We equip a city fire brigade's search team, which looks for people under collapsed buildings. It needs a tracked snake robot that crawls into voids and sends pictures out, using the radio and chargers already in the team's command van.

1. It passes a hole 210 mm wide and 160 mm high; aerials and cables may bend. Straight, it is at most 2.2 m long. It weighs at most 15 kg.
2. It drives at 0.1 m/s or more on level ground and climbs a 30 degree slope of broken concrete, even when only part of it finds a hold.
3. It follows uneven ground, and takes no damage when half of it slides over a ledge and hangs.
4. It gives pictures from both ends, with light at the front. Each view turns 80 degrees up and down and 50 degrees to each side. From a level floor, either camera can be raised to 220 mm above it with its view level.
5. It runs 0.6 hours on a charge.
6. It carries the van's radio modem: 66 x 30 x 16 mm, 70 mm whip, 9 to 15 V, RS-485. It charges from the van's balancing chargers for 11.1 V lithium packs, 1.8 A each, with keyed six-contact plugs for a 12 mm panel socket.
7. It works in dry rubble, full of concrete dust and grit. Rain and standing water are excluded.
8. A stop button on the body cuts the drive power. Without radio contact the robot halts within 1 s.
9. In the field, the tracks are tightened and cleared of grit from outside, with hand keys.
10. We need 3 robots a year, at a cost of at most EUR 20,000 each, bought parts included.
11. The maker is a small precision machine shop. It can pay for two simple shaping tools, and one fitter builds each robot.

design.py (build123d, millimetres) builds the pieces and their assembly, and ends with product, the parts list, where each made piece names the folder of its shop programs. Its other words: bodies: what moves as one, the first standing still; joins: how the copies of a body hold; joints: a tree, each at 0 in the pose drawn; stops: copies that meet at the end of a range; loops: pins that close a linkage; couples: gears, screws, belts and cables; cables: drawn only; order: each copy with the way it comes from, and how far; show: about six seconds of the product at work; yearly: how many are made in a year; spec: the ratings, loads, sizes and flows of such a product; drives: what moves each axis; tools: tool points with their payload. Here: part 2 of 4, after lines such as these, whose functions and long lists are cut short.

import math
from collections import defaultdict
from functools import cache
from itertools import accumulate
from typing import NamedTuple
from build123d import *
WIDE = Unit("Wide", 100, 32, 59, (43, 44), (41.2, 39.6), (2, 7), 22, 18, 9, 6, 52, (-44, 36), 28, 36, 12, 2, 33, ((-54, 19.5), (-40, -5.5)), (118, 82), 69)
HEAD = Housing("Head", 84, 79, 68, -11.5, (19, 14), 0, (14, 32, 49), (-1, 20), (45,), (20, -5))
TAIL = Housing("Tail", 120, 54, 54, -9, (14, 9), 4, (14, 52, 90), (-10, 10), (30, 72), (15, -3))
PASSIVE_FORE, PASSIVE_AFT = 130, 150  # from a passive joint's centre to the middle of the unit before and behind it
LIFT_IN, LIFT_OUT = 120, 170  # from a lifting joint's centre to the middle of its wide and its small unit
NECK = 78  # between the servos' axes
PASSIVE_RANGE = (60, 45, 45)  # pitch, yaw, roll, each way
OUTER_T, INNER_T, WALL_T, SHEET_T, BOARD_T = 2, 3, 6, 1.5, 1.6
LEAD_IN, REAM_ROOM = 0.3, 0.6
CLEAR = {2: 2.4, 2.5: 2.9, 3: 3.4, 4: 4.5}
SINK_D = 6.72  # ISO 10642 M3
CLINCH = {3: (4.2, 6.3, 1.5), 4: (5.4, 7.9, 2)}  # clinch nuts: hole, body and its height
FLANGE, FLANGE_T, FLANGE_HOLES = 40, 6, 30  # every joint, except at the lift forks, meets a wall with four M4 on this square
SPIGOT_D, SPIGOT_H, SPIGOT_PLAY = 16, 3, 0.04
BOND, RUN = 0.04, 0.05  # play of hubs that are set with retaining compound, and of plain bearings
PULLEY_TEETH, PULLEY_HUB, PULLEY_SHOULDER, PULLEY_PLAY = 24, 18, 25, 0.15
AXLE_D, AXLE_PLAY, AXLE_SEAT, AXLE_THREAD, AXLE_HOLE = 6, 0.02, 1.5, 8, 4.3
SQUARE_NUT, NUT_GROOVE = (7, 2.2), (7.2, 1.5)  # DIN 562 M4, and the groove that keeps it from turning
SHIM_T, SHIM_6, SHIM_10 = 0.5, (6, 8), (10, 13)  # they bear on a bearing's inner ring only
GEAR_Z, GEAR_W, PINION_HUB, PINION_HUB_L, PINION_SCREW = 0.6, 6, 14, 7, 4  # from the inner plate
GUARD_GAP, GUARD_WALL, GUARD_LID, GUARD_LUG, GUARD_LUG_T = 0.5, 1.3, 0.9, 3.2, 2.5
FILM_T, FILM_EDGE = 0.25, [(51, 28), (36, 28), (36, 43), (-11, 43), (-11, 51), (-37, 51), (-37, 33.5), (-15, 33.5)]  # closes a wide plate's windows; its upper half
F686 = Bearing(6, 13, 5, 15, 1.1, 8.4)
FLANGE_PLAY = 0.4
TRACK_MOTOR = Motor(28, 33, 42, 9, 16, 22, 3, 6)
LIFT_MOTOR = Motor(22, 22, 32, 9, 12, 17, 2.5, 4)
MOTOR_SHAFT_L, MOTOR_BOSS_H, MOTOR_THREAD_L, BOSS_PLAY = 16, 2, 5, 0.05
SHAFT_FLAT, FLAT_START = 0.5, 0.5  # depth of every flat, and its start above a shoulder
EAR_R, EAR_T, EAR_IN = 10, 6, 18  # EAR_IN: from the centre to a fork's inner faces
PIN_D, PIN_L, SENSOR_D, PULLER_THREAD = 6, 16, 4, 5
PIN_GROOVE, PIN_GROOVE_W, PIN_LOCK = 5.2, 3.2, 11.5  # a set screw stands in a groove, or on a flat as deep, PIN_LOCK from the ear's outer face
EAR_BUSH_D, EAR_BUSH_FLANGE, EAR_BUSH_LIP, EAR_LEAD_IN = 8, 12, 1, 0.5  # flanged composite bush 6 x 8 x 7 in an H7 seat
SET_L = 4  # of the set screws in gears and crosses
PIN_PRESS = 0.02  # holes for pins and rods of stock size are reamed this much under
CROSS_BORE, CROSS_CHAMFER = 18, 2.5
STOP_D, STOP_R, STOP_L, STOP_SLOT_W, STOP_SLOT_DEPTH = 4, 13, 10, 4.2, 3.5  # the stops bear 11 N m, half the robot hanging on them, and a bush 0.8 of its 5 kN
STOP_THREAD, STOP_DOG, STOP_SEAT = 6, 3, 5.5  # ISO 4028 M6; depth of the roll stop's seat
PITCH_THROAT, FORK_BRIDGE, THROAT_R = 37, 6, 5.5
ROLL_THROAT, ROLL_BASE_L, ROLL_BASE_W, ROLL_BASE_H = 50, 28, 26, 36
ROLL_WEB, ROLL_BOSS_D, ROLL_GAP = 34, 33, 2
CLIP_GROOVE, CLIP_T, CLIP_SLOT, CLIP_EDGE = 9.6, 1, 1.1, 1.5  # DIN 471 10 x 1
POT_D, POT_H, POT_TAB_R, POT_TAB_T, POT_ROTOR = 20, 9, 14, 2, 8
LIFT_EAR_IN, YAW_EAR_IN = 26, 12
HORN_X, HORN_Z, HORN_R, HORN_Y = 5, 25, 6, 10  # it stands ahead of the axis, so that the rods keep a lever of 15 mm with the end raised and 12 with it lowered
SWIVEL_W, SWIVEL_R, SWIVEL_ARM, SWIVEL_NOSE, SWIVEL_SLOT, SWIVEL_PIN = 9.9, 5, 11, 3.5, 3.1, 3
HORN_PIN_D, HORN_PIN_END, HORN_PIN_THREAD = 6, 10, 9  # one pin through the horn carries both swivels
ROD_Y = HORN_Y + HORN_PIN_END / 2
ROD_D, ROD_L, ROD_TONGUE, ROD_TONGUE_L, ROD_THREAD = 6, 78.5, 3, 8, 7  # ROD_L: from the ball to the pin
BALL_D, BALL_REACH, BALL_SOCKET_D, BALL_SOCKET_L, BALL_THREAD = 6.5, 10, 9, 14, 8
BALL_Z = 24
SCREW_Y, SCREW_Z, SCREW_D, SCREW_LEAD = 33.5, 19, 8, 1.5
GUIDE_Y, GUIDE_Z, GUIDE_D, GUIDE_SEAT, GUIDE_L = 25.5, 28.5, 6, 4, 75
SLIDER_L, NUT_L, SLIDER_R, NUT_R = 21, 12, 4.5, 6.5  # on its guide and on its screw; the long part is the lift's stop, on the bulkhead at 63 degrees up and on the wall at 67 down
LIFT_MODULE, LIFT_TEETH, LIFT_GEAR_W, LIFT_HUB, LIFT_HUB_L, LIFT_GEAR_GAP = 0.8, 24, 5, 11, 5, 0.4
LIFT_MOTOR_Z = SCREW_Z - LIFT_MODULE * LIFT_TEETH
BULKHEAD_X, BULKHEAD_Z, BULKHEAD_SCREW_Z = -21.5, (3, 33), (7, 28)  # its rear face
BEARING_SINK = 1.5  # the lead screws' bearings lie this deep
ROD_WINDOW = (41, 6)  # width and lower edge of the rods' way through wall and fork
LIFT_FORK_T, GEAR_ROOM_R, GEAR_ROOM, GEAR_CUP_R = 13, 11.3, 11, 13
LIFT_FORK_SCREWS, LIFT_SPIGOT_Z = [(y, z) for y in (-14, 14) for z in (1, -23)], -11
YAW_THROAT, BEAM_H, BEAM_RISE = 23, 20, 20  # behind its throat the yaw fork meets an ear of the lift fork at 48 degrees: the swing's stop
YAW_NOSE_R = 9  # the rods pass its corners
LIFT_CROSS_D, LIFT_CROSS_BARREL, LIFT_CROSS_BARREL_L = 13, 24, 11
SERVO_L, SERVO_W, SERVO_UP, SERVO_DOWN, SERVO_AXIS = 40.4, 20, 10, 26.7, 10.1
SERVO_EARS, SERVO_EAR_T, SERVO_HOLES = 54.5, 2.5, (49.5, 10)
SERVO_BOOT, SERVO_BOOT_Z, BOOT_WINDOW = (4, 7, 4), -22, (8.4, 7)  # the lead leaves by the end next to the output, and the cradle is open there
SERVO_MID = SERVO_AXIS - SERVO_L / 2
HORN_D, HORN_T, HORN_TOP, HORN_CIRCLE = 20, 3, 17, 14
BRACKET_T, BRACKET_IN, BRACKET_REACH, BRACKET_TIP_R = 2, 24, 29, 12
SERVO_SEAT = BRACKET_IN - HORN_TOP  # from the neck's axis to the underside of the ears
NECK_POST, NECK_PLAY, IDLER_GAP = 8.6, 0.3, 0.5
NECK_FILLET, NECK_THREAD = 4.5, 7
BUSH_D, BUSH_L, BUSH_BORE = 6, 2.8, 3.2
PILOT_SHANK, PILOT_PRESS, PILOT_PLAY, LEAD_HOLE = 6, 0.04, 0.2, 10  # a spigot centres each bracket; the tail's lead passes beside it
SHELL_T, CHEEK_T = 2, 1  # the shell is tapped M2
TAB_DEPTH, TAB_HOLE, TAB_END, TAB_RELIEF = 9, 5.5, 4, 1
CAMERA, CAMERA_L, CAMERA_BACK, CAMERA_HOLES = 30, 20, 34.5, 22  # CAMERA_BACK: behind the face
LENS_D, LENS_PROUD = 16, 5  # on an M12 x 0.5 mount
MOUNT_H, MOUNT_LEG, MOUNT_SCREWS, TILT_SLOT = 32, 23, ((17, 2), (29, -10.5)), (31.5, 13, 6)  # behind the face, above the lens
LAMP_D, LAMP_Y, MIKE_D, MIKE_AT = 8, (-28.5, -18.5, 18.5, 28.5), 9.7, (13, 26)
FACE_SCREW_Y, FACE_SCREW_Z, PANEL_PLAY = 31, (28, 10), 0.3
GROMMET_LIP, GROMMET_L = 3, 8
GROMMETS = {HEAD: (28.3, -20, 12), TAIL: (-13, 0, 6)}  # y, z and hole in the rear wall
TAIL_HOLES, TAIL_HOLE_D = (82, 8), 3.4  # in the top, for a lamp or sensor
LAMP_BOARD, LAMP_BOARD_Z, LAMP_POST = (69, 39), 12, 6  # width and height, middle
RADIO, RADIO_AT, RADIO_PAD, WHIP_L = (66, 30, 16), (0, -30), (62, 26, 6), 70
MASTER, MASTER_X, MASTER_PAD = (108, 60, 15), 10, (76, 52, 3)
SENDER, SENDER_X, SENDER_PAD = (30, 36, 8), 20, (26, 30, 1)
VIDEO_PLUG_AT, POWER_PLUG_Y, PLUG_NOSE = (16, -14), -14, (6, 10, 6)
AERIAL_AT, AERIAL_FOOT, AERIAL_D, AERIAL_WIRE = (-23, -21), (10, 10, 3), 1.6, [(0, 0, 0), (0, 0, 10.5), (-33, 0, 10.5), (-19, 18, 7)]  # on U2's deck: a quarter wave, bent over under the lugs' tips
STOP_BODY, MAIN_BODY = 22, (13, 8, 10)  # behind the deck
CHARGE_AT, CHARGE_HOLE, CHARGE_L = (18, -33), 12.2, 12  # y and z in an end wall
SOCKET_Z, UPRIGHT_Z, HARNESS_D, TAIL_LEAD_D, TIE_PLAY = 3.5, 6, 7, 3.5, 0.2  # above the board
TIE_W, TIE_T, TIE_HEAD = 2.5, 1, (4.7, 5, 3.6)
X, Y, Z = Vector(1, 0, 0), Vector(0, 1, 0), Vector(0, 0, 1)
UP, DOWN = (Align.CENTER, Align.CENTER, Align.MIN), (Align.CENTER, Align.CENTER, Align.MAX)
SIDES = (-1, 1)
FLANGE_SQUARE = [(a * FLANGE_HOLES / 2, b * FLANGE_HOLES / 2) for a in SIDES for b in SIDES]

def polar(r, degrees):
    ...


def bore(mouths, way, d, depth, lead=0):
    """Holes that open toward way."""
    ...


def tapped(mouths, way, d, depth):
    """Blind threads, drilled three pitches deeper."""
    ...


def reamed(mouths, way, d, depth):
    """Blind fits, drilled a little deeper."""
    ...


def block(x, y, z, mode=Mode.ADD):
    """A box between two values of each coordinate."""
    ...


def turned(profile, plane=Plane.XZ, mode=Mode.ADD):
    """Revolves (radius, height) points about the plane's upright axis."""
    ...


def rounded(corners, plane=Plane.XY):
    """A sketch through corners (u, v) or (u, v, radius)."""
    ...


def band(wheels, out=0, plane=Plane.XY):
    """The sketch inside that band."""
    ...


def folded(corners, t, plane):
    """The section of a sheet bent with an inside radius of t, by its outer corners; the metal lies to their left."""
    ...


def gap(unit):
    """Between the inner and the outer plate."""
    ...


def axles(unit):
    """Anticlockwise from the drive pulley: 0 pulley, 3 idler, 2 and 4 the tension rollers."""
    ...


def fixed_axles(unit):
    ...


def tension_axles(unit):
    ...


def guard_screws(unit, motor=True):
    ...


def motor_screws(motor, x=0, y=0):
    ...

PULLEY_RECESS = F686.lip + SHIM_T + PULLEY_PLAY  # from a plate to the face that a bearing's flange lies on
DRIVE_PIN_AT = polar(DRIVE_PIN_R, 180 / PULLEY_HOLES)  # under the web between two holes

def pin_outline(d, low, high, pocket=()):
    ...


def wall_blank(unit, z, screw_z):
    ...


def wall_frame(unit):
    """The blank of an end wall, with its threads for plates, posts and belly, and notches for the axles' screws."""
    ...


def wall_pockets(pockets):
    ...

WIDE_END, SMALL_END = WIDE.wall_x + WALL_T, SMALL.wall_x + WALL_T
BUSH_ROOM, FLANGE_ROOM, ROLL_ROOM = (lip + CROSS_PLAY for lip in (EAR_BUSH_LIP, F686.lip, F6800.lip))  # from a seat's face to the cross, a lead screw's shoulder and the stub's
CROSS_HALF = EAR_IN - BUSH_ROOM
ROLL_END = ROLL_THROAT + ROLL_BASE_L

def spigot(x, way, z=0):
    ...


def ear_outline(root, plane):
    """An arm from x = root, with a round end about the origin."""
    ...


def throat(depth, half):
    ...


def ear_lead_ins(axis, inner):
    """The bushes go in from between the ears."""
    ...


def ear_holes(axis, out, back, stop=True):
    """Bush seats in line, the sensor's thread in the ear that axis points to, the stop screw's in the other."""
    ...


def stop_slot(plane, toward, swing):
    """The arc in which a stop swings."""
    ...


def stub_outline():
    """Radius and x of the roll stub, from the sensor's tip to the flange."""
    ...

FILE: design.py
@cache
def make_roll_stub():
    wall, outline = PASSIVE_AFT - WIDE_END, stub_outline()
    with BuildPart() as stub:
        turned([(0, outline[0][1]), *outline, (0, outline[-1][1])], Plane(x_dir=Y, origin=(0, 0, 0), z_dir=-Z))
        with BuildSketch(Plane.YZ.offset(wall)):
            RectangleRounded(FLANGE, FLANGE, 5)
            with Locations(*FLANGE_SQUARE):
                Circle(CLEAR[4] / 2, mode=Mode.SUBTRACT)
        extrude(amount=-FLANGE_T)
        spigot(wall, X)
        block((outline[0][1], ROLL_THROAT), (SENSOR_D / 2 - SHAFT_FLAT, SENSOR_D), (-SENSOR_D, SENSOR_D), Mode.SUBTRACT)
        reamed([(ROLL_END + ROLL_GAP, 0, -STOP_R)], -X, STOP_D - PIN_PRESS, STOP_SEAT)
        bore([(ROLL_END + ROLL_GAP, 0, -STOP_R)], -X, STOP_D - PIN_PRESS, STOP_SEAT, LEAD_IN)
    return stub.part


CROSS_LOCK = EAR_IN + EAR_T - PIN_LOCK  # from the centre to the pins' set screws


@cache
def make_cross():
    with BuildPart() as cross:
        Box(2 * CROSS_HALF, 2 * CROSS_HALF, 2 * CROSS_HALF)
        chamfer(cross.edges().filter_by(Axis.X), CROSS_CHAMFER)
        bore([(CROSS_HALF, 0, 0)], X, CROSS_BORE, 2 * CROSS_HALF)
        for axis, way in ((Y, Z), (Z, -X)):
            bore([axis * CROSS_HALF], axis, PIN_D, 2 * CROSS_HALF)
            bore([way * CROSS_HALF + axis * side * CROSS_LOCK for side in SIDES], way, 3, CROSS_HALF)
        stop_slot(Plane((0, CROSS_HALF, 0), x_dir=X, z_dir=Y), 180, PASSIVE_RANGE[0])
        stop_slot(Plane((0, 0, -CROSS_HALF), x_dir=X, z_dir=-Z), 0, PASSIVE_RANGE[1])
    return cross.part


def pivot_outline(length, lock):
    """A pin that slides through its bush into the cross; the ear's outer face is z = 0."""
    ends, low, high = pin_outline(PIN_D - AXLE_PLAY, -length, 0), -lock - PIN_GROOVE_W / 2, PIN_GROOVE_W / 2 - lock
    r = ends[1][0]
    return [*ends[:2], (r, low), (PIN_GROOVE / 2, low), (PIN_GROOVE / 2, high), (r, high), *ends[2:]]


SENSOR_TIP = [(SENSOR_D / 2, 0), (SENSOR_D / 2, POT_H - 1 - LEAD_IN), (SENSOR_D / 2 - LEAD_IN, POT_H - 1)]


@cache
def make_pivot_pin():
    """Tapped for a puller"""
    with BuildPart() as pin:
        turned([(0, -PIN_L), *pivot_outline(PIN_L, PIN_LOCK), (0, 0)])
        tapped([(0, 0, 0)], Z, 3, PULLER_THREAD)
    return pin.part


@cache
def make_sensor_pin(length, lock):
    """Two flats in line clock the potentiometer to the cross: one for its rotor, one for the set screw"""
    with BuildPart() as pin:
        turned([(0, -length), *pin_outline(PIN_D - AXLE_PLAY, -length, 0), *SENSOR_TIP, (0, POT_H - 1)])
        block((SENSOR_D / 2 - SHAFT_FLAT, SENSOR_D), (-SENSOR_D, SENSOR_D), (FLAT_START, POT_H), Mode.SUBTRACT)
        block((PIN_GROOVE / 2, PIN_D), (-PIN_D, PIN_D), (-lock - PIN_GROOVE_W / 2, PIN_GROOVE_W / 2 - lock), Mode.SUBTRACT)
    return pin.part


# ---------------------------------------------------------------- lifting joints

BULKHEAD_FACE = BULKHEAD_X + WALL_T
SCREW_SHOULDERS = (BULKHEAD_FACE - BEARING_SINK + FLANGE_ROOM, WIDE.wall_x + BEARING_SINK - FLANGE_ROOM)
SCREW_END = WIDE_END + LIFT_GEAR_GAP + LIFT_HUB_L + LIFT_GEAR_W
YAW_PIN_L, YAW_PIN_LOCK = 2 * (YAW_EAR_IN + EAR_T), YAW_EAR_IN + EAR_T
YAW_BORE_L = YAW_PIN_L + 0.5  # it ends in the horn's foot
LIFT_LOCK = LIFT_EAR_IN + EAR_T - PIN_LOCK  # from the centre to the pitch pins' set screws


def slide_seats(x, way, guide):
    """In wall and bulkhead: the lead screws' bearings and the guide rods."""
    bore([(x, side * SCREW_Y, SCREW_Z) for side in SIDES], way, F686.seat, WALL_T)
    bore([(x, side * SCREW_Y, SCREW_Z) for side in SIDES], way, F686.flange + FLANGE_PLAY, BEARING_SINK)
    reamed([(x, side * GUIDE_Y, GUIDE_Z) for side in SIDES], way, guide, GUIDE_SEAT)


def rod_window():
    width, low = ROD_WINDOW
    return rounded([(-width / 2, low, THROAT_R), (width / 2, low, THROAT_R), (width / 2, WIDE.wall_z[1] + 5), (-width / 2, WIDE.wall_z[1] + 5)], Plane.YZ)


@cache
def make_lift_wall():
    with BuildPart() as wall:
        wall_frame(WIDE)
        extrude(rod_window(), -WALL_T, mode=Mode.SUBTRACT)
        slide_seats(-WALL_T, -X, GUIDE_D - PIN_PRESS)
        for side in SIDES:
            bore([(0, side * SCREW_Y, LIFT_MOTOR_Z)], X, LIFT_MOTOR.boss + BOSS_PLAY, WALL_T)
            bore([(0, *p) for p in motor_screws(LIFT_MOTOR, side * SCREW_Y, LIFT_MOTOR_Z)], X, CLEAR[2.5], WALL_T)
        bore([(0, 0, LIFT_SPIGOT_Z)], X, SPIGOT_D, WALL_T, LEAD_IN)
        bore([(0, *p) for p in LIFT_FORK_SCREWS], X, 4, WALL_T)
        wall_pockets([(-38, -20, -31, -14), (20, 38, -31, -14), (-17, 17, -41, -29), (-33, -20, -41, -33.5), (20, 33, -41, -33.5)])
    return wall.part


@cache
def make_bulkhead():
    with BuildPart() as bulkhead:
        wall_blank(WIDE, BULKHEAD_Z, BULKHEAD_SCREW_Z)
        slide_seats(0, X, GUIDE_D + PIN_PRESS)
        with BuildSketch(Plane.YZ):
            with Locations((0, sum(BULKHEAD_Z) / 2)):
                RectangleRounded(36, BULKHEAD_Z[1] - BULKHEAD_Z[0] - 12, 5)
        extrude(amount=-WALL_T, mode=Mode.SUBTRACT)
    return bulkhead.part


@cache
def make_lift_fork():
    """Its base covers the lead screws' gears"""
    wall, out = WIDE_END - LIFT_IN, LIFT_EAR_IN + EAR_T
    face, low = wall + LIFT_FORK_T, LIFT_FORK_SCREWS[1][1] - 6
    inner, outer, top, foot = SCREW_Y - GEAR_CUP_R, SCREW_Y + GEAR_CUP_R, SCREW_Z + GEAR_CUP_R, LIFT_MOTOR_Z - GEAR_CUP_R
    half = [(inner, low, 5), (inner, foot, THROAT_R), (outer, foot, GEAR_CUP_R - 1), (outer, top, GEAR_CUP_R - 1), (inner, top, GEAR_CUP_R - 1), (inner, ROD_WINDOW[1], THROAT_R)]
    with BuildPart() as fork:
        extrude(rounded(half + [(-y, *rest) for y, *rest in half[::-1]], Plane.YZ.offset(wall)), LIFT_FORK_T, dir=X)
        for side in SIDES:
            extrude(ear_outline(face, Plane.XZ.offset(side * (LIFT_EAR_IN + EAR_T / 2))), EAR_T / 2, both=True)
        with BuildSketch(Plane.YZ.offset(wall)):
            with Locations(*[(side * SCREW_Y, (SCREW_Z + LIFT_MOTOR_Z) / 2) for side in SIDES]):
                SlotCenterToCenter(SCREW_Z - LIFT_MOTOR_Z, 2 * GEAR_ROOM_R, rotation=90)
        extrude(amount=GEAR_ROOM, mode=Mode.SUBTRACT)
        spigot(wall, -X, LIFT_SPIGOT_Z)
        bore([(face, *p) for p in LIFT_FORK_SCREWS], X, CLEAR[4], LIFT_FORK_T)
        ear_holes(-Y, out, -X, stop=False)
    return fork.part


@cache
def make_yaw_fork():
    """Reaches from the lifting joint to the small unit; the push rods pull on its horn."""
    wall, out = LIFT_OUT - SMALL_END, YAW_EAR_IN + EAR_T
    face, waist = wall - FLANGE_T, YAW_THROAT + BEAM_RISE
    with BuildPart() as fork:
        extrude(rounded([(-EAR_R, EAR_R, YAW_NOSE_R), (-EAR_R, -EAR_R, YAW_NOSE_R), (waist, -EAR_R), (waist, EAR_R)]), out, both=True)
        extrude(rounded([(waist, -EAR_R), (face, -FLANGE / 2), (face, FLANGE / 2), (waist, EAR_R)]), BEAM_H / 2, both=True)
        for up in SIDES:
            extrude(rounded([(YAW_THROAT + EAR_T, up * out), (waist, up * BEAM_H / 2, 7), (face, up * BEAM_H / 2), (face, up * out)], Plane.XZ), EAR_R, both=True, mode=Mode.SUBTRACT)
        block((face, wall), (-FLANGE / 2, FLANGE / 2), (-FLANGE / 2, FLANGE / 2))
        back, front, top = HORN_X - HORN_R, HORN_X + HORN_R, HORN_Z + HORN_R
        extrude(rounded([(back, out), (front, out), (front, top, HORN_R - 1), (back, top, HORN_R - 1)], Plane.XZ), HORN_Y, both=True)
        extrude(throat(YAW_THROAT, YAW_EAR_IN), EAR_R, both=True, mode=Mode.SUBTRACT)
        with BuildSketch():
            with Locations(*[(face - 17, side * 8) for side in SIDES]):
                RectangleRounded(26, 11, 4.2)
            with Locations((waist + 27, 0)):
                RectangleRounded(48, 14, 4.2)
        extrude(amount=BEAM_H / 2, both=True, mode=Mode.SUBTRACT)
        spigot(wall, X)
        bore([(face, *p) for p in FLANGE_SQUARE], -X, CLEAR[4], FLANGE_T)
        reamed([(0, 0, -out)], -Z, EAR_BUSH_D, YAW_BORE_L)
        ear_lead_ins(Z, YAW_EAR_IN)
        bore([(POT_TAB_R, 0, -out)], -Z, 2.5, EAR_T)
        bore([(HORN_X, HORN_Y, HORN_Z)], Y, HORN_PIN_D, 2 * HORN_Y, LEAD_IN)
    return fork.part


def lift_cross_outline():
    end, edge = LIFT_EAR_IN - BUSH_ROOM, (LIFT_CROSS_D - EAR_BUSH_FLANGE) / 2
    half = [(LIFT_CROSS_BARREL / 2, LIFT_CROSS_BARREL_L / 2), (LIFT_CROSS_D / 2, LIFT_CROSS_BARREL_L / 2), (LIFT_CROSS_D / 2, end - edge), (EAR_BUSH_FLANGE / 2, end)]
    return [(r, -y) for r, y in half[::-1]] + half


@cache
def make_lift_cross():
    outline, flat = lift_cross_outline(), YAW_EAR_IN - BUSH_ROOM
    with BuildPart() as cross:
        turned([(0, outline[0][1]), *outline, (0, outline[-1][1])], Plane.XY)
        for side in SIDES:
            block((-LIFT_CROSS_BARREL, LIFT_CROSS_BARREL), (-LIFT_CROSS_BARREL, LIFT_CROSS_BARREL), (side * flat, side * LIFT_CROSS_BARREL), Mode.SUBTRACT)
        bore([(0, outline[-1][1], 0)], Y, PIN_D, 2 * outline[-1][1])
        bore([(0, 0, flat)], Z, PIN_D, 2 * flat)
        bore([(0, side * LIFT_LOCK, -LIFT_CROSS_D / 2) for side in SIDES], -Z, 3, LIFT_CROSS_D / 2)
        bore([(-LIFT_CROSS_BARREL / 2, 0, 0)], -X, 3, LIFT_CROSS_BARREL / 2)
    return cross.part


def lead_screw_outline():
    (a, b), r, end = SCREW_SHOULDERS, (AXLE_D - AXLE_PLAY) / 2, (LIFT_MOTOR.shaft - AXLE_PLAY) / 2
    tail, step = a - F686.width, WIDE_END + LIFT_GEAR_GAP
    return [(r - LEAD_IN, tail), (r, tail + LEAD_IN), (r, a), (SCREW_D / 2 - 0.3, a), (SCREW_D / 2, a + 0.3), (SCREW_D / 2, b - 0.3), (SCREW_D / 2 - 0.3, b), (r, b), (r, step - LEAD_IN), (r - LEAD_IN, step),
            (end, step), (end, SCREW_END - LEAD_IN), (end - LEAD_IN, SCREW_END)]


@cache
def make_lead_screw():
    """Thread 8 x 1.5, which locks itself; z is the unit's x"""
    outline = lead_screw_outline()
    with BuildPart() as screw:
        turned([(0, outline[0][1]), *outline, (0, SCREW_END)])
        block((LIFT_MOTOR.shaft / 2 - SHAFT_FLAT, SCREW_D), (-SCREW_D, SCREW_D), (WIDE_END + LIFT_GEAR_GAP + FLAT_START, SCREW_END), Mode.SUBTRACT)
    return screw.part


@cache
def make_slider():
    """The lead screw's nut, greased with lithium grease like its guide. x and y are the unit's y and z; it serves both sides, turned over"""
    with BuildPart() as slider:
        extrude(band([(SCREW_Y, SCREW_Z, NUT_R), (GUIDE_Y, GUIDE_Z, SLIDER_R), (ROD_Y, BALL_Z, SLIDER_R)]), NUT_L / 2, both=True)
        with Locations((GUIDE_Y, GUIDE_Z)):
            Cylinder(SLIDER_R, SLIDER_L)
        for x, y, d in ((SCREW_Y, SCREW_Z, SCREW_D), (GUIDE_Y, GUIDE_Z, GUIDE_D + RUN), (ROD_Y, BALL_Z, 4)):
            bore([(x, y, SLIDER_L / 2)], Z, d, SLIDER_L)
    return slider.part


@cache
def make_horn_pin():
    """Set in the horn with retaining compound; a screw and washer keep each swivel on"""
    end = HORN_Y + HORN_PIN_END
    with BuildPart() as pin:
        turned([(0, -end), *pin_outline(HORN_PIN_D - AXLE_PLAY, -end, end), (0, end)])
        for side in SIDES:
            tapped([Z * side * end], Z * side, 4, HORN_PIN_THREAD)
    return pin.part


@cache
def make_swivel():
    """Turns about y on the horn pin; the rod is pinned in its slot"""
    nose = -SWIVEL_ARM - SWIVEL_NOSE
    with BuildPart() as swivel:
        extrude(rounded([(nose, -SWIVEL_R), (SWIVEL_R, -SWIVEL_R, SWIVEL_R - 0.5), (SWIVEL_R, SWIVEL_R, SWIVEL_R - 0.5), (nose, SWIVEL_R)], Plane.XZ), SWIVEL_W / 2, both=True)
        extrude(rounded([(nose, -SWIVEL_SLOT / 2), (-SWIVEL_R, -SWIVEL_SLOT / 2, 1.3), (-SWIVEL_R, SWIVEL_SLOT / 2, 1.3), (nose, SWIVEL_SLOT / 2)], Plane.XZ), SWIVEL_W / 2, both=True, mode=Mode.SUBTRACT)
        bore([(0, SWIVEL_W / 2, 0)], Y, HORN_PIN_D + RUN, SWIVEL_W)
        bore([(-SWIVEL_ARM, 0, SWIVEL_R)], Z, SWIVEL_PIN - PIN_PRESS, 2 * SWIVEL_R)
    return swivel.part


def push_rod_outline():
    seat, nose = ROD_L - BALL_SOCKET_L, -ROD_D / 2 - 0.5
    return [(ROD_D / 2 - 0.5, nose), (ROD_D / 2, nose + 0.5), (ROD_D / 2, seat), (1.5, seat), (1.5, seat + 1.5), (2, seat + 1.5), (2, seat + ROD_THREAD - 0.5), (1.5, seat + ROD_THREAD)]


@cache
def make_push_rod():
    """Its eye, about y, is the origin"""
    outline = push_rod_outline()
    with BuildPart() as rod:
        turned([(0, outline[0][1]), *outline, (0, outline[-1][1])])
        for side in SIDES:
            block((-ROD_D, ROD_D), (side * ROD_TONGUE / 2, side * ROD_D), (outline[0][1], ROD_TONGUE_L), Mode.SUBTRACT)
        bore([(0, ROD_D / 2, 0)], Y, SWIVEL_PIN + RUN, ROD_D)
    return rod.part


# ---------------------------------------------------------------- necks and camera housings

NECK_FLOOR = IDLER_GAP - BRACKET_IN
SERVO_SCREWS = [(SERVO_MID + a * SERVO_HOLES[0] / 2, b * SERVO_HOLES[1] / 2) for a in SIDES for b in SIDES]
HORN_SCREWS = [polar(HORN_CIRCLE / 2, 45 + 90 * k) for k in range(4)]
PITCH_SERVO = Plane((0, SERVO_SEAT, 0), x_dir=-X, z_dir=Y)
YAW_SERVO = Plane((NECK, 0, SERVO_SEAT), x_dir=X, z_dir=Z)


@cache
def make_neck():
    """Two cradles at right angles, into which the servos slide from the side; the pitch axis is y."""
    room = SERVO_L / 2 + NECK_PLAY
    with BuildPart() as neck:
        for seat in (PITCH_SERVO, YAW_SERVO):
            with Locations(seat):
                block((-NECK / 2, SERVO_MID + room + NECK_POST), (-SERVO_W / 2, SERVO_W / 2), (NECK_FLOOR - SERVO_SEAT, 0))
                block((SERVO_MID - room, SERVO_MID + room), (-SERVO_W / 2, SERVO_W / 2), (-SERVO_DOWN - NECK_PLAY, 0), Mode.SUBTRACT)
                block((SERVO_MID + room, SERVO_MID + room + NECK_POST), (-BOOT_WINDOW[0] / 2, SERVO_W / 2), (SERVO_BOOT_Z - BOOT_WINDOW[1] / 2, SERVO_BOOT_Z + BOOT_WINDOW[1] / 2), Mode.SUBTRACT)
            tapped([seat.from_local_coords(p) for p in SERVO_SCREWS], seat.z_dir, 4, NECK_THREAD)
            bore([seat.from_local_coords((0, 0, -SERVO_DOWN))], seat.z_dir, 3, BRACKET_IN)
        fillet(neck.edges().filter_by(Axis.Z).sort_by_distance((NECK / 2, -SERVO_W / 2, 0))[0], NECK_FILLET)
    return neck.part


@cache
def make_bracket():
    """U bracket about z, its back at -x; the horn meets the upper leg."""
    out = BRACKET_IN + BRACKET_T
    with BuildPart() as bracket:
        extrude(folded([(BRACKET_TIP_R, out), (-BRACKET_REACH, out), (-BRACKET_REACH, -out), (BRACKET_TIP_R, -out)], BRACKET_T, Plane.XZ), FLANGE / 2, both=True)
        legs = [(0, 0, BRACKET_TIP_R), (-BRACKET_REACH + 8, FLANGE / 2 - 4, 4), (-2 * BRACKET_REACH, FLANGE / 2 - 4, 4), (-2 * BRACKET_REACH, 4 - FLANGE / 2, 4), (-BRACKET_REACH + 8, 4 - FLANGE / 2, 4)]
        extrude(band(legs), out, both=True, mode=Mode.INTERSECT)
        bore([(-BRACKET_REACH, *p) for p in FLANGE_SQUARE], -X, CLEAR[4], BRACKET_T)
        bore([(-BRACKET_REACH, 0, 0)], -X, PILOT_SHANK, BRACKET_T)
        bore([(-BRACKET_REACH, side * GROMMETS[TAIL][0], 0) for side in SIDES], -X, LEAD_HOLE, BRACKET_T)
        bore([(*p, out) for p in HORN_SCREWS], Z, CLEAR[3], BRACKET_T)
        bore([(0, 0, -out)], -Z, BUSH_D, BRACKET_T)
    return bracket.part


def pilot_outline():
    shank, r = (PILOT_SHANK + PILOT_PRESS) / 2, (SPIGOT_D - SPIGOT_PLAY) / 2
    return [(shank - LEAD_IN, -BRACKET_T), (shank, LEAD_IN - BRACKET_T), (shank, 0), (r, 0), (r, SPIGOT_H - LEAD_IN), (r - LEAD_IN, SPIGOT_H)]


@cache
def make_pilot():
    """Pressed into a bracket's back"""
    with BuildPart() as spigot_plug:
        turned([(0, -BRACKET_T), *pilot_outline(), (0, SPIGOT_H)])
    return spigot_plug.part


@cache
def make_bush():
    """The pivot opposite a servo's horn"""
    with BuildPart() as bush:
        turned([(BUSH_BORE / 2, 0), *pin_outline(BUSH_D - RUN, 0, BUSH_L), (BUSH_BORE / 2, BUSH_L)])
    return bush.part


def inside(housing):
    """Half the width between the cheeks."""
    return housing.width / 2 - CHEEK_T


def shell_panels(housing):
    """For floor, lid and face: the outer corners of the sheet, and its tabs as (panel, screws along that panel)."""
    length, top, (run, rise) = housing.length, housing.height / 2, housing.chin
    floor = [(SHELL_T + 0.2, -top), (length - run, -top), (length, rise - top), (length, housing.seam - 0.2)]
    lid = [(length - SHELL_T - 0.2, top), (0, top), (0, -top)]
    face = [(length, housing.seam), (length, top)]
    return {"floor": (floor, [(0, [x - floor[0][0] for x in housing.floor_screws])] + ([(1, [math.hypot(run, rise) / 2])] if housing == HEAD else [])),
            "lid": (lid, [(0, [lid[0][0] - x for x in housing.top_screws]), (1, [top - z for z in housing.rear_screws])]),
            "face": (face, [(0, [z - housing.seam for z in housing.face_screws])])}


def tab_spots(corners, panel, places):
    """x, z of a tab's screws."""
    a, b = Vector(corners[panel]), Vector(corners[panel + 1])
    along = (b - a).normalized()
    return [tuple(a + along * s + Z.cross(along) * TAB_HOLE)[:2] for s in places]


def mount_spots(housing):
    return [(housing.length - back, housing.lens_z + up) for back, up in MOUNT_SCREWS]


def cheek_screws(housing):
    return [p for corners, tabs in shell_panels(housing).values() for tab in tabs for p in tab_spots(corners, *tab)] + mount_spots(housing)


def shell(housing, name):
    """A folded sheet between the cheeks, with tapped tabs for their screws."""
    (corners, tabs), half = shell_panels(housing)[name], inside(housing)
    extrude(folded(corners, SHELL_T, Plane.XZ), half, both=True)
    for panel, places in tabs:
        a, b = (Vector(x, 0, z) for x, z in corners[panel:panel + 2])
        along, start, end = (b - a).normalized(), min(places) - TAB_END, max(places) + TAB_END
        across = Plane(a + along * (start + end) / 2, x_dir=Y, z_dir=along)
        for side in SIDES:
            with Locations(across):
                block((side * (half - 2 * SHELL_T - TAB_RELIEF), side * half), (0, SHELL_T), ((start - end) / 2 - TAB_RELIEF, (end - start) / 2 + TAB_RELIEF), Mode.SUBTRACT)
        extrude(folded([(-half, TAB_DEPTH), (-half, 0), (half, 0), (half, TAB_DEPTH)], SHELL_T, across), (end - start) / 2, both=True)
        for side in SIDES:
            bore([(x, side * half, z) for x, z in tab_spots(corners, panel, places)], Y * side, 2, SHELL_T)


@cache
def make_floor(housing):
    with BuildPart() as floor:
        shell(housing, "floor")
    return floor.part


@cache
def make_lid(housing):
    with BuildPart() as lid:
        shell(housing, "lid")
        bore([(0, *p) for p in FLANGE_SQUARE], -X, CLINCH[4][0], SHELL_T)
        bore([(0, 0, 0)], -X, SPIGOT_D + PILOT_PLAY, SHELL_T)
        bore([(0, *GROMMETS[housing][:2])], -X, GROMMETS[housing][2], SHELL_T)
        if housing == TAIL:
            bore([(TAIL_HOLES[0], side * TAIL_HOLES[1], housing.height / 2) for side in SIDES], Z, TAIL_HOLE_D, SHELL_T)
    return lid.part


@cache
def make_face_plate(housing):
    x = housing.length
    with BuildPart() as face:
        shell(housing, "face")
        bore([(x, 0, housing.lens_z)], X, LENS_D + 2, SHELL_T)
        if housing == HEAD:
            bore([(x, y, housing.lens_z) for y in LAMP_Y], X, LAMP_D + PANEL_PLAY, SHELL_T)
            bore([(x, side * MIKE_AT[0], MIKE_AT[1]) for side in SIDES], X, MIKE_D + PANEL_PLAY, SHELL_T)
            bore([(x, side * FACE_SCREW_Y, z) for side in SIDES for z in FACE_SCREW_Z], X, CLEAR[2.5], SHELL_T)
    return face.part


@cache
def make_cheek(housing):
    """y is the housing's z."""
    length, top, (run, rise) = housing.length, housing.height / 2, housing.chin
    with BuildPart() as cheek:
        extrude(rounded([(0, -top, 1), (length - run, -top, 3), (length, rise - top, 3), (length, top, 1), (0, top, 1)]), CHEEK_T)
        bore([(*p, CHEEK_T) for p in cheek_screws(housing)], Z, CLEAR[2], CHEEK_T)
        if housing == HEAD:
            with BuildSketch():
                with Locations((length - TILT_SLOT[0], TILT_SLOT[1])):
                    SlotCenterToCenter(TILT_SLOT[2], CLEAR[2], rotation=90)
            extrude(amount=CHEEK_T, mode=Mode.SUBTRACT)
    return cheek.part


CAMERA_SCREWS = [(k * CAMERA_HOLES / 2, k * CAMERA_HOLES / 2) for k in SIDES]


@cache
def make_camera_mount(housing):
    half, back = inside(housing), housing.length - CAMERA_BACK - SHELL_T
    with BuildPart() as mount:
        extrude(folded([(back + MOUNT_LEG, half), (back, half), (back, -half), (back + MOUNT_LEG, -half)], SHELL_T, Plane.XY.offset(housing.lens_z)), MOUNT_H / 2, both=True)
        bore([(back, y, housing.lens_z + z) for y, z in CAMERA_SCREWS], -X, CLEAR[2], SHELL_T)
        bore([(back, 0, housing.lens_z)], -X, 12, SHELL_T)
        for side in SIDES:
            bore([(x, side * half, z) for x, z in mount_spots(housing)], Y * side, 2, SHELL_T)
    return mount.part


LAMP_BOARD_HOLES = [(side * FACE_SCREW_Y, z - LAMP_BOARD_Z) for side in SIDES for z in FACE_SCREW_Z]


@cache
def make_lamp_board():
    with BuildPart() as board:
        with BuildSketch():
            Rectangle(*LAMP_BOARD)
            with Locations(*LAMP_BOARD_HOLES):
                Circle(1.35, mode=Mode.SUBTRACT)
            with Locations((0, HEAD.lens_z - LAMP_BOARD_Z)):
                Circle(LENS_D / 2 + 1, mode=Mode.SUBTRACT)
        extrude(amount=BOARD_T)
    return board.part


# ---------------------------------------------------------------- bought parts

BUTTON_HEAD = {2.5: (4.7, 1.4, 1.5), 3: (5.7, 1.65, 2), 4: (7.6, 2.2, 2.5)}  # ISO 7380: head, its height, key
SERVO_TOP = SERVO_UP + 1.6


def key_socket(z, across, depth):
    with BuildSketch(Plane.XY.offset(z)) as hexagon:
        RegularPolygon(across / 2, 6, major_radius=False)
    extrude(hexagon.sketch, -depth, mode=Mode.SUBTRACT)


@cache
def make_button_screw(d, length):
    head, high, key = BUTTON_HEAD[d]
    with BuildPart() as screw:
        turned([(0, -length), (0.39 * d, -length), (d / 2, 0.12 * d - length), (d / 2, 0), (head / 2, 0), (head / 2, 0.15 * high), (0.45 * head, 0.4 * high), (0.65 * key, high), (0, high)])
        key_socket(high, key, 0.6 * high)
    return screw.part

@cache
def make_cap_screw(length):
    """ISO 4762 M4"""
    with BuildPart() as screw:
        turned([(0, -length), (1.55, -length), (2, 0.48 - length), (2, 0), (3.5, 0), (3.5, 3.6), (3.15, 4), (0, 4)])
        key_socket(4, 3, 2.2)
    return screw.part


@cache
def make_sunk_screw(length):
    """ISO 10642 M3"""
    with BuildPart() as screw:
        turned([(0, -length), (1.2, -length), (1.5, 0.3 - length), (1.5, 1.5 - SINK_D / 2), (SINK_D / 2, 0), (0, 0)])
        key_socket(0, 2, 1.3)
    return screw.part


@cache
def make_pan_screw(length):
    """ISO 7045 M2"""
    with BuildPart() as screw:
        turned([(0, -length), (0.75, -length), (1, 0.24 - length), (1, 0), (2, 0), (2, 0.72), (1.2, 1.6), (0, 1.6)])
        for turn in (0, 90):
            with Locations(Location((0, 0, 1.6), (0, 0, turn))):
                Box(1.9, 0.45, 1.6, mode=Mode.SUBTRACT)
    return screw.part


@cache
def make_set_screw(d):
    """ISO 4026"""
    with BuildPart() as screw:
        turned([(0, -SET_L), (0.385 * d, -SET_L), (d / 2, 0.12 * d - SET_L), (d / 2, 0), (0, 0)])
        key_socket(0, d / 2, 1.5)
    return screw.part


@cache
def make_stop_screw():
    """ISO 4028, with a long dog point."""
    with BuildPart() as screw:
        turned([(0, -STOP_L), (STOP_D / 2, -STOP_L), (STOP_D / 2, STOP_DOG - STOP_L), (STOP_THREAD / 2, STOP_DOG + 1 - STOP_L), (STOP_THREAD / 2, 0), (0, 0)])
        key_socket(0, 3, 3.5)
    return screw.part


@cache
def make_ring(inner, outer, thickness):
    """A washer or shim."""
    with BuildPart() as ring:
        with BuildSketch():
            Circle(outer / 2)
            Circle(inner / 2, mode=Mode.SUBTRACT)
        extrude(amount=thickness)
    return ring.part


@cache
def make_square_nut():
    with BuildPart() as nut:
        Box(SQUARE_NUT[0], SQUARE_NUT[0], SQUARE_NUT[1], align=UP)
        bore([(0, 0, 0)], -Z, 4, SQUARE_NUT[1])
    return nut.part


@cache
def make_ear_bush():
    """The flange's seating face is z = 0, the bush runs down into the ear."""
    r, flange = EAR_BUSH_D / 2, EAR_BUSH_FLANGE / 2
    with BuildPart() as bush:
        turned([(PIN_D / 2 + RUN / 4, -EAR_T), (r - 0.2, -EAR_T), (r, 0.6 - EAR_T), (r, 0), (flange, 0), (flange, EAR_BUSH_LIP), (PIN_D / 2 + RUN / 4, EAR_BUSH_LIP)])
    return bush.part


@cache
def make_dowel(d, length):
    with BuildPart() as dowel:
        turned([(0, 0), (0.4 * d, 0), (d / 2, d / 10), (d / 2, length - d / 10), (0.4 * d, length), (0, length)])
    return dowel.part


@cache
def make_clinch_nut(d):
    hole, body, high = CLINCH[d]
    with BuildPart() as nut:
        turned([(d / 2, -0.9), (hole / 2, -0.9), (hole / 2, 0), (body / 2, 0), (body / 2, high), (d / 2, high)])
    return nut.part


@cache
def make_post(length, stud):
    """Male-female hexagon standoff M3."""
    with BuildPart() as post:
        with BuildSketch():
            RegularPolygon(5.5 / 2, 6, major_radius=False)
        extrude(amount=length)
        Cylinder(1.5, stud, align=DOWN)
        bore([(0, 0, length)], Z, 3, 6)
    return post.part


@cache
def make_lamp_post():
    with BuildPart() as post:
        with BuildSketch():
            RegularPolygon(2, 6, major_radius=False)
            Circle(1.25, mode=Mode.SUBTRACT)
        extrude(amount=LAMP_POST)
    return post.part


@cache
def make_circlip():
    """DIN 471 10 x 1, in its groove."""
    with BuildPart() as clip:
        with BuildSketch():
            with Locations((0, 0.3)):
                Circle(6.25)
            with Locations((-2.7, -6), (2.7, -6)):
                Circle(1.7)
                Circle(0.75, mode=Mode.SUBTRACT)
            Circle(CLIP_GROOVE / 2, mode=Mode.SUBTRACT)
            with Locations((0, -6)):
                Rectangle(2.4, 6, mode=Mode.SUBTRACT)
        extrude(amount=CLIP_T)
    return clip.part


def race(bearing, out):
    """Where the balls lock the rings together, from the top down"""
    r, middle = bearing.split / 2 + out, bearing.lip - bearing.width / 2
    return [(r, middle + 1 + out), (r + 1, middle + 1 + out), (r + 1, middle - 1 - out), (r, middle - 1 - out)]


@cache
def make_outer_ring(bearing):
    """The flange's seating face is z = 0, the ring runs down into the bore."""
    inner, low = bearing.split / 2 + 0.03, bearing.lip - bearing.width
    with BuildPart() as ring:
        turned([(inner, low), (bearing.outside / 2 - 0.2, low), (bearing.outside / 2, low + 0.2), (bearing.outside / 2, 0), (bearing.flange / 2, 0), (bearing.flange / 2, bearing.lip), (inner, bearing.lip), *race(bearing, 0.03)])
    return ring.part


@cache
def make_inner_ring(bearing):
    low, high, nose = bearing.lip - bearing.width, bearing.lip, bearing.split / 2
    with BuildPart() as ring:
        turned([(nose, low), (bearing.bore / 2, low), (bearing.bore / 2, high), (nose, high), *race(bearing, 0)])
    return ring.part


@cache
def make_grommet(cable, size):
    """A strain-relief grommet: its two jaws close on the harness and snap into the sheet, which lies under z = 0."""
    r, hole = cable / 2, size / 2
    with BuildPart() as grommet:
        turned([(r, GROMMET_LIP), (hole + 0.5, GROMMET_LIP), (hole + 1.2, GROMMET_LIP - 0.7), (hole + 1.2, 0), (hole, 0), (hole, -SHELL_T), (hole + 0.6, -SHELL_T), (hole - size / 12, -GROMMET_L), (r, -GROMMET_L)])
        block((-size, size), (-size / 12, size / 12), (-GROMMET_L, GROMMET_LIP - 1), Mode.SUBTRACT)
    return grommet.part


def motor_length(motor):
    return motor.gearbox + motor.can + motor.encoder


@cache
def make_motor(motor):
    """Planetary gearbox, motor and encoder; the face is z = 0."""
    r, can, back = motor.d / 2, -motor.gearbox - motor.can, -motor_length(motor)
    with BuildPart() as body:
        turned([(0, back), (r - 1.5, back), (r - 1, back + 0.5), (r - 1, can), (r - 0.15, can), (r - 0.15, -motor.gearbox), (r, -motor.gearbox), (r, -0.4), (r - 0.4, 0), (motor.boss / 2, 0), (motor.boss / 2, MOTOR_BOSS_H), (0, MOTOR_BOSS_H)])
        bore([(0, 0, MOTOR_BOSS_H)], Z, motor.shaft + 0.06, MOTOR_BOSS_H + 6)
        bore([(*p, 0) for p in motor_screws(motor)], Z, motor.thread, MOTOR_THREAD_L)
    return body.part


@cache
def make_motor_shaft(motor):
    with BuildPart() as shaft:
        turned([(0, -6), *pin_outline(motor.shaft - AXLE_PLAY, -6, MOTOR_SHAFT_L), (0, MOTOR_SHAFT_L)])
        block((motor.shaft / 2 - SHAFT_FLAT, motor.shaft), (-motor.shaft, motor.shaft), (MOTOR_BOSS_H + 2, MOTOR_SHAFT_L), Mode.SUBTRACT)
    return shaft.part


@cache
def make_pot():
    """Hollow-shaft potentiometer; its tab lies on +x, and in mid travel the rotor's flat faces away from it."""
    with BuildPart() as pot:
        extrude(band([(0, 0, 5), (POT_TAB_R, 0, 3)]), POT_TAB_T)
        turned([(0, 0), (POT_D / 2, 0), (POT_D / 2, POT_H - 1.5), (POT_D / 2 - 1.5, POT_H), (0, POT_H)])
        bore([(0, 0, 0)], -Z, POT_ROTOR + 0.1, POT_H - 0.8)
        bore([(POT_TAB_R, 0, POT_TAB_T)], Z, CLEAR[2.5] - 0.2, POT_TAB_T)
    return pot.part


@cache
def make_pot_rotor():
    with BuildPart() as rotor:
        with BuildSketch(Plane.XY.offset(0.7)):
            Circle(POT_ROTOR / 2)
            Circle(SENSOR_D / 2 + 0.01, mode=Mode.SUBTRACT)
            with Locations((SENSOR_D / 2 - SHAFT_FLAT + 0.51, 0)):
                Rectangle(1, SENSOR_D)
        extrude(amount=POT_H - 1.55)
    return rotor.part


@cache
def make_ball_stud():
    """Of an in-line ball joint M4; the ball's centre is the origin, the stud points to -z."""
    with BuildPart() as stud:
        Sphere(BALL_D / 2)
        Cylinder(1.6, BALL_REACH, align=DOWN)
        with BuildSketch(Plane.XY.offset(-BALL_REACH)):
            RegularPolygon(3.5, 6, major_radius=False)
        extrude(amount=2.5)
        with Locations((0, 0, -BALL_REACH)):
            Cylinder(2, BALL_THREAD, align=DOWN)
    return stud.part


@cache
def make_ball_socket():
    with BuildPart() as socket:
        turned([(0, -1.3), (BALL_SOCKET_D / 2 - 0.5, -1.3), (BALL_SOCKET_D / 2, -0.5), (BALL_SOCKET_D / 2, 4), (3.5, 6), (3.5, BALL_SOCKET_L), (0, BALL_SOCKET_L)])
        Sphere(BALL_D / 2 + 0.03, mode=Mode.SUBTRACT)
        bore([(0, 0, BALL_SOCKET_L)], Z, 4, BALL_THREAD)
    return socket.part


@cache
def make_servo():
    """The ears' underside is z = 0, the output's axis z."""
    with BuildPart() as servo:
        with BuildSketch(Plane.XY.offset(-SERVO_DOWN)):
            with Locations((SERVO_MID, 0)):
                RectangleRounded(SERVO_L, SERVO_W, 1)
        extrude(amount=SERVO_DOWN + SERVO_UP)
        chamfer(servo.edges().group_by(Axis.Z)[-1], 0.6)
        with BuildSketch():
            with Locations((SERVO_MID, 0)):
                RectangleRounded(SERVO_EARS, SERVO_W, 1.6)
            with Locations(*SERVO_SCREWS):
                Circle(2.2, mode=Mode.SUBTRACT)
        extrude(amount=SERVO_EAR_T)
        extrude(band([(0, 0, 6.5), (-8, 0, 5)], plane=Plane.XY.offset(SERVO_UP)), SERVO_TOP - SERVO_UP)
        with Locations((SERVO_AXIS + SERVO_BOOT[0] / 2, 0, SERVO_BOOT_Z)):
            Box(*SERVO_BOOT)
        bore([(0, 0, SERVO_TOP)], Z, 6, 4)
    return servo.part


@cache
def make_servo_horn():
    """The output spline with its round horn."""
    with BuildPart() as horn:
        turned([(0, SERVO_TOP - 4), (2.95, SERVO_TOP - 4), (2.95, SERVO_TOP + 0.5), (4.5, SERVO_TOP + 0.5), (4.5, HORN_TOP - HORN_T), (HORN_D / 2, HORN_TOP - HORN_T), (HORN_D / 2, HORN_TOP), (0, HORN_TOP)])
        bore([(*p, HORN_TOP) for p in HORN_SCREWS], Z, 3, HORN_T)
    return horn.part


@cache
def make_camera():
    """Its back is z = 0."""
    tip = CAMERA_BACK + LENS_PROUD
    with BuildPart() as camera:
        with BuildSketch():
            RectangleRounded(CAMERA, CAMERA, 2)
        extrude(amount=CAMERA_L)
        turned([(0, CAMERA_L), (7, CAMERA_L), (7, tip - 9), (LENS_D / 2, tip - 9), (LENS_D / 2, tip - 1), (LENS_D / 2 - 1, tip), (5.5, tip), (4, tip - 2), (4.6, tip - 2), (4.6, tip - 3), (0, tip - 3)])
        bore([(*p, 0) for p in CAMERA_SCREWS], -Z, 2, 4)
    return camera.part


@cache
def make_lens():
    with BuildPart() as lens:
        with BuildSketch(Plane.XZ):
            with BuildLine():
                Polyline((0, 1.6), (0, -1), (4.6, -1), (4.6, 0), (4, 0))
                TangentArc((0, 1.6), (4, 0), tangent=(1, 0))
            make_face()
        revolve(axis=Axis.Z)
    return lens.part


@cache
def make_lamp():
    with BuildPart() as lamp:
        Cylinder(LAMP_D / 2, LAMP_POST + SHELL_T + 2.5, align=UP)
        fillet(lamp.edges().group_by(Axis.Z)[-1], 2.4)
        Cylinder(LAMP_D / 2 + 0.5, 1.5, align=UP)
    return lamp.part


@cache
def make_microphone():
    top = LAMP_POST + SHELL_T + 1
    with BuildPart() as mike:
        turned([(0, 0), (MIKE_D / 2, 0), (MIKE_D / 2, top - 0.5), (MIKE_D / 2 - 0.5, top), (3, top), (3, top - 0.6), (1.5, top - 0.6), (1.2, top + 0.6), (0, top + 0.8)])
    return mike.part


@cache
def make_case(length, width, height):
    """A plain unit with rounded edges."""
    with BuildPart() as case:
        Box(length, width, height, align=UP)
        fillet(case.edges().filter_by(Axis.Y), 1.5)
    return case.part


@cache
def make_sender():
    """Its sockets lie in a sunk panel on +x."""
    length, width, height = SENDER
    with BuildPart() as sender:
        add(make_case(*SENDER))
        block((length / 2 - 0.8, length / 2), (2 - width / 2, width / 2 - 2), (1.5, height - 1.5), Mode.SUBTRACT)
        with Locations(*[(length / 2, y, height / 2) for y in (-11, -3, 11)]):
            Box(8, 6, 3.5, mode=Mode.SUBTRACT)
    return sender.part


@cache
def make_aerial_foot():
    with BuildPart() as foot:
        Box(*AERIAL_FOOT, align=UP)
        fillet(foot.edges().filter_by(Axis.Z), 1.5)
        Cylinder(2.5, 7, align=UP)
        bore([(0, 0, 7)], Z, AERIAL_D, 7)
    return foot.part


@cache
def make_aerial():
    with BuildPart() as aerial:
        with BuildLine() as wire:
            FilletPolyline(*AERIAL_WIRE, radius=2.5)
        with BuildSketch():
            Circle(AERIAL_D / 2)
        sweep(path=wire.wire())
    return aerial.part


@cache
def make_wrap_tie():
    """A cable tie round a harness that runs along z; its head lies on +x."""
    with BuildPart() as tie:
        Cylinder(HARNESS_D / 2 + TIE_T, TIE_W)
        with Locations((HARNESS_D / 2 + (TIE_T + TIE_HEAD[2]) / 2, 0, 0)):
            Box(*TIE_HEAD[::-1])
        Cylinder(HARNESS_D / 2, TIE_W, mode=Mode.SUBTRACT)
    return tie.part


@cache
def make_tie(d):
    """A cable tie round a cable that runs along x, and down through the board under it."""
    with BuildPart() as tie:
        with BuildSketch(Plane.YZ):
            for out, mode in ((TIE_T, Mode.ADD), (0, Mode.SUBTRACT)):
                with BuildSketch(mode=mode):
                    RectangleRounded(HARNESS_D + 2 * out, d + 2 * out, d / 2 + out - 0.05)
                    Rectangle(HARNESS_D + 2 * out, d / 2 + TIE_PLAY + BOARD_T + out, align=(Align.CENTER, Align.MAX))
        extrude(amount=TIE_W / 2, both=True)
        with Locations((0, 0, (d + TIE_T) / 2)):
            Box(*TIE_HEAD, align=UP)
    return tie.part


@cache
def make_radio():
    length, width, height = RADIO
    with BuildPart() as radio:
        Box(length, width, height, align=UP)
        chamfer(radio.edges().group_by(Axis.Z)[-1], 0.8)
        with Locations((8 - length / 2, width / 2 - 6, height)):
            Cylinder(2.2, 4, align=UP)
            Cylinder(1.1, WHIP_L, align=UP)
            with Locations((0, 0, WHIP_L)):
                Cylinder(2, 10, align=DOWN)
        with Locations(Plane((length / 2, 0, height / 2), z_dir=X)):
            Cylinder(4.5, 16, align=UP)
        bore([(length / 2 - 20, 0, height)], Z, 3, 1.5)
    return radio.part


@cache
def make_master():
    """Computer board in its flat case."""
    length, width, height = MASTER
    with BuildPart() as master:
        Box(length, width, height, align=UP)
        chamfer(master.edges().group_by(Axis.Z)[-1], 1)
        with BuildSketch(Plane.XY.offset(height)):
            with GridLocations(8, 0, 9, 1):
                SlotOverall(width - 20, 3, rotation=90)
        extrude(amount=-1, mode=Mode.SUBTRACT)
        with Locations((PLUG_NOSE[0] / 2 - length / 2, POWER_PLUG_Y, height / 2)):
            Box(*PLUG_NOSE, mode=Mode.SUBTRACT)
        with Locations((0, -width / 2, height / 2)):
            with GridLocations(19, 0, 5, 1):
                Box(13, 6, 6, mode=Mode.SUBTRACT)
    return master.part


@cache
def make_power_plug():
    """Its mating face is x = 0."""
    with BuildPart() as plug:
        block((-16, 0), (-7, 7), (-5, 5))
        fillet(plug.edges().filter_by(Axis.X), 1.5)
        block((-14, -2), (-2, 2), (5, 7))
        with Locations((PLUG_NOSE[0] / 2, 0, 0)):
            Box(*PLUG_NOSE)
    return plug.part


@cache
def make_video_plug():
    with BuildPart() as plug:
        turned([(0, 0), (2.5, 0), (3.5, 8), (6, 12), (6, 30), (6.5, 30), (6.5, 38), (0, 38)])
    return plug.part


@cache
def make_plug_clip():
    """Self-adhesive; the plug lies along x."""
    with BuildPart() as clip:
        block((-6, 6), (-9, 9), (0, 1.5))
        with Locations(Plane((0, 0, 7.5), z_dir=X)):
            Cylinder(7.2, 5)
            Cylinder(6, 5, mode=Mode.SUBTRACT)
        block((-3, 3), (-5, 5), (10, 16), Mode.SUBTRACT)
    return clip.part


@cache
def make_stop_button():
    """Goes in from the front; the panel's face is z = 0."""
    with BuildPart() as button:
        turned([(0, -STOP_BODY), (5, -STOP_BODY), (5, -12), (6, -12), (6, 0), (7.5, 0), (7.5, 2), (4.5, 2), (4.5, 6), (10, 6), (10, 9), (7, 11), (0, 11.5)])
    return button.part


@cache
def make_main_switch():
    """Goes in from behind; the panel's back is z = 0."""
    with BuildPart() as switch:
        turned([(0, 0), (3, 0), (3, 7), (1.2, 7), (1.6, 16), (0, 17)])
        Box(*MAIN_BODY, align=DOWN)
    return switch.part


@cache
def make_charge_socket():
    """Goes in from the front; the panel's face is z = 0. Its contacts are sunk, and a key turns the charger's plug the right way"""
    with BuildPart() as socket_body:
        turned([(0, -CHARGE_L), (4.5, -CHARGE_L), (4.5, -7), (6, -7), (6, 0), (7.5, 0), (7.5, 2), (6, 2), (6, 7), (4.8, 7), (4.8, 2), (4, 2), (4, 6), (0, 6)])
        block((4, 5), (-0.6, 0.6), (2, 6))
        bore([(*polar(2.5, 60 * k), 6) for k in range(6)], Z, 1.2, 4)
    return socket_body.part


@cache
def make_panel_nut(d):
    with BuildPart() as nut:
        with BuildSketch():
            RegularPolygon(d / 2 + 1, 6, major_radius=False)
            Circle(d / 2, mode=Mode.SUBTRACT)
        extrude(amount=2)
    return nut.part


# ---------------------------------------------------------------- putting it together

PLACES, BODIES = defaultdict(list), defaultdict(list, U6=[])
# The tracks shake everything: these screws go in with medium thread lock.
LOCKED_M4, LOCKED_M3, LOCKED_SET = "Button screw M4x8, thread lock", "Button screw M3x6, thread lock", "Set screw M{}x4, thread lock"
JOINS, JOINTS, STOPS, LOOPS, COUPLES, DRIVES = [], [], [], [], [], []


def at(origin, z=Z, x=None):
    return Plane(origin, z_dir=z, x_dir=x or (Y if abs(z.X) > 0.5 else X)).location


def point(place, p=(0, 0, 0)):
    return [round(v, 4) for v in (place * Pos(p)).position]


def heading(place, way):
    return [round(v, 6) for v in (place * Pos(way)).position - place.position]


def enter(name, body, place):
    PLACES[name].append(place)
    BODIES[body].append(f"{name}-{len(PLACES[name])}")
    return BODIES[body][-1]


class Bench:
    """What is built in one place, step by step. A piece comes along a way of its own axes."""

    def __init__(self, name):
        self.name, self.steps = name, []

    def step(self, copies, place, way, travel):
        if not self.steps:
            self.steps.append({"put": copies})
        elif isinstance(way, str):
            self.steps.append({"put": copies, "in_place": way})
        elif isinstance(way, list):
            self.steps.append({"put": copies, "path": [heading(place, move) for move in way]})
        else:
            self.steps.append({"put": copies, "from": heading(place, way), "travel": travel})

    def put(self, name, body, place, way=Z, travel=60, into=None, join="press"):
        copy = enter(name, body, place)
        self.step([copy], place, way, travel)
        if into:
            JOINS.append([copy, into, join])
        return copy

    def many(self, name, body, places, way=Z, travel=30):
        copies = [enter(name, body, place) for place in places]
        self.step(copies, places[0], way, travel)
        return copies

    def screws(self, name, body, place, spots, z=0):
        """Driven down the place's z."""
        return self.many(name, body, [place * Pos(*p, z) for p in spots])

    def unit(self, fixed, moving, way=Z, travel=60):
        """The two parts of a bought unit, each as name, body, place."""
        copies = [enter(*fixed), enter(*moving)]
        self.step(copies, fixed[2], way, travel)
        return copies

    def bearing(self, housing, body, shaft_body, place, size="6", way=Z):
        outer, inner = self.unit((f"Bearing {size} outer ring", body, place), (f"Bearing {size} inner ring", shaft_body, place), way, 30)
        JOINS.append([outer, housing, "press"])
        return inner

    def take(self, other, place, way, travel=150):
        self.steps.append({"group": other.name, "steps": other.steps})
        self.step(["@" + other.name], place, way, travel)


def hinge(name, on, moves, place, axis, **more):
    JOINTS.append({"name": name, "type": "hinge", "on": on, "moves": moves, "at": point(place), "axis": heading(place, axis), **more})


def swing(limit, posed):
    return [-limit - posed, limit - posed]


def in_mesh(phase, toward, teeth, mate):
    """How far a gear's mate is turned, when it lies that way from the gear."""
    return toward + 180 - teeth / mate * (phase - toward) + 180 / mate


def fit_pinion(bench, name, body, place, way=Z):
    """A gear with a set screw on its shaft's flat."""
    width, hub_l, shaft, screw = (LIFT_GEAR_W, LIFT_HUB_L, LIFT_MOTOR.shaft, 3) if name == "Lift gear" else (GEAR_W, PINION_HUB_L, TRACK_MOTOR.shaft, PINION_SCREW)
    gear = Bench(f"{body} {name.lower()} {len(PLACES[name]) + 1}")
    copy = gear.put(name, body, place)
    gear.put(LOCKED_SET.format(screw), body, place * at((shaft / 2 - SHAFT_FLAT + SET_L, 0, width + hub_l / 2), X), travel=15)
    bench.take(gear, place, way, 40)
    return copy


def fit_motor(bench, name, body, rotor, face, turn, plate):
    """Behind a plate whose back is the face's z = 0."""
    motor, screw = (LIFT_MOTOR, "Button screw M2.5x10") if name == "Lift motor" else (TRACK_MOTOR, "Countersunk screw M3x6")
    copies = bench.unit((name, body, face), (name + " shaft", rotor, face * Rot(Z=turn)), -Z, 100)
    bench.screws(screw, body, face, motor_screws(motor), plate)
    return copies


def fit_pot(bench, body, shaft_body, place, shaft_place):
    bench.unit(("Potentiometer", body, place), ("Potentiometer rotor", shaft_body, shaft_place), Z, 15)
    bench.screws("Button screw M2.5x6", body, place, [(POT_TAB_R, 0)], POT_TAB_T)


def drive_wheel(unit, body, frame_body, place):
    """The gear is set on the hub with retaining compound, and a pin carries its torque."""
    bench = Bench(body)
    pulley = bench.put(f"{unit.name} pulley", body, place)
    gear = bench.put("Track gear", body, place * Pos(Z=GEAR_Z), -Z, 30, pulley, "glue")
    bench.put("Dowel 2x10", body, place * Pos(*DRIVE_PIN_AT, GEAR_Z), -Z, 20, gear)
    bench.bearing(pulley, body, frame_body, place * at((0, 0, PULLEY_RECESS), -Z))
    bench.bearing(pulley, body, frame_body, place * Pos(Z=gap(unit) - PULLEY_RECESS))
    return bench, pulley, gear


def side_of(unit, frame, side):
    return frame * at((0, side * (unit.bay / 2 + INNER_T), 0), Y * side)


def cheek(unit, name, frame, side, track):
    """An inner plate with its fixed axles, and what is fastened to it from the bay."""
    place, bench = side_of(unit, frame, side), Bench(f"{track} cheek")
    plate = bench.put("Wide inner plate" if unit == WIDE else "Small motor plate" if side > 0 else "Small inner plate", name, place)
    if unit == WIDE:
        bench.put("Window film", name, place * Pos(Z=-INNER_T - FILM_T), -Z, 20, plate, "glue")
    bench.many(f"{unit.name} axle", name, [place * Pos(p) for p in fixed_axles(unit)])
    bench.many(LOCKED_M4, name, [place * at((*p, -INNER_T), -Z) for p in fixed_axles(unit)])
    return bench, plate


def fit_wheels(bench, unit, name, frame, side, track):
    place, motor = side_of(unit, frame, side), unit == WIDE or side > 0
    spots = [place * Pos(p) for p in axles(unit)]
    bench.put("Wide gear guard" if unit == WIDE else "Motor gear guard" if motor else "Small gear guard", name, place)
    bench.screws("Button screw M2.5x5", name, place, guard_screws(unit, motor), GUARD_LUG_T)
    aside, pulley, gear = drive_wheel(unit, track, name, spots[0])
    bench.put("Shim 6", name, spots[0] * Pos(Z=PULLEY_PLAY / 2))
    bench.take(aside, spots[0], Z, 60)
    bench.put("Shim 6", name, spots[0] * Pos(Z=gap(unit) - SHIM_T - PULLEY_PLAY / 2))
    hinge(track, name, track, spots[0], Z * side)
    bench.many(f"{unit.name} sleeve", name, [place * Pos(p) for p in tension_axles(unit)])
    wheels = {track: pulley}
    # Each pocket is filled with PTFE grease before its roller or idler goes on, and again whenever the track is taken off
    for spot, kind, k in zip(spots[1:], ("roller", "tension roller", "idler", "tension roller", "roller"), range(1, 6)):
        body = f"{track} {kind} {k}"
        wheels[body] = bench.put(f"{unit.name} {kind}", body, spot)
        hinge(body, name, body, spot, Z * side)
    return wheels, gear
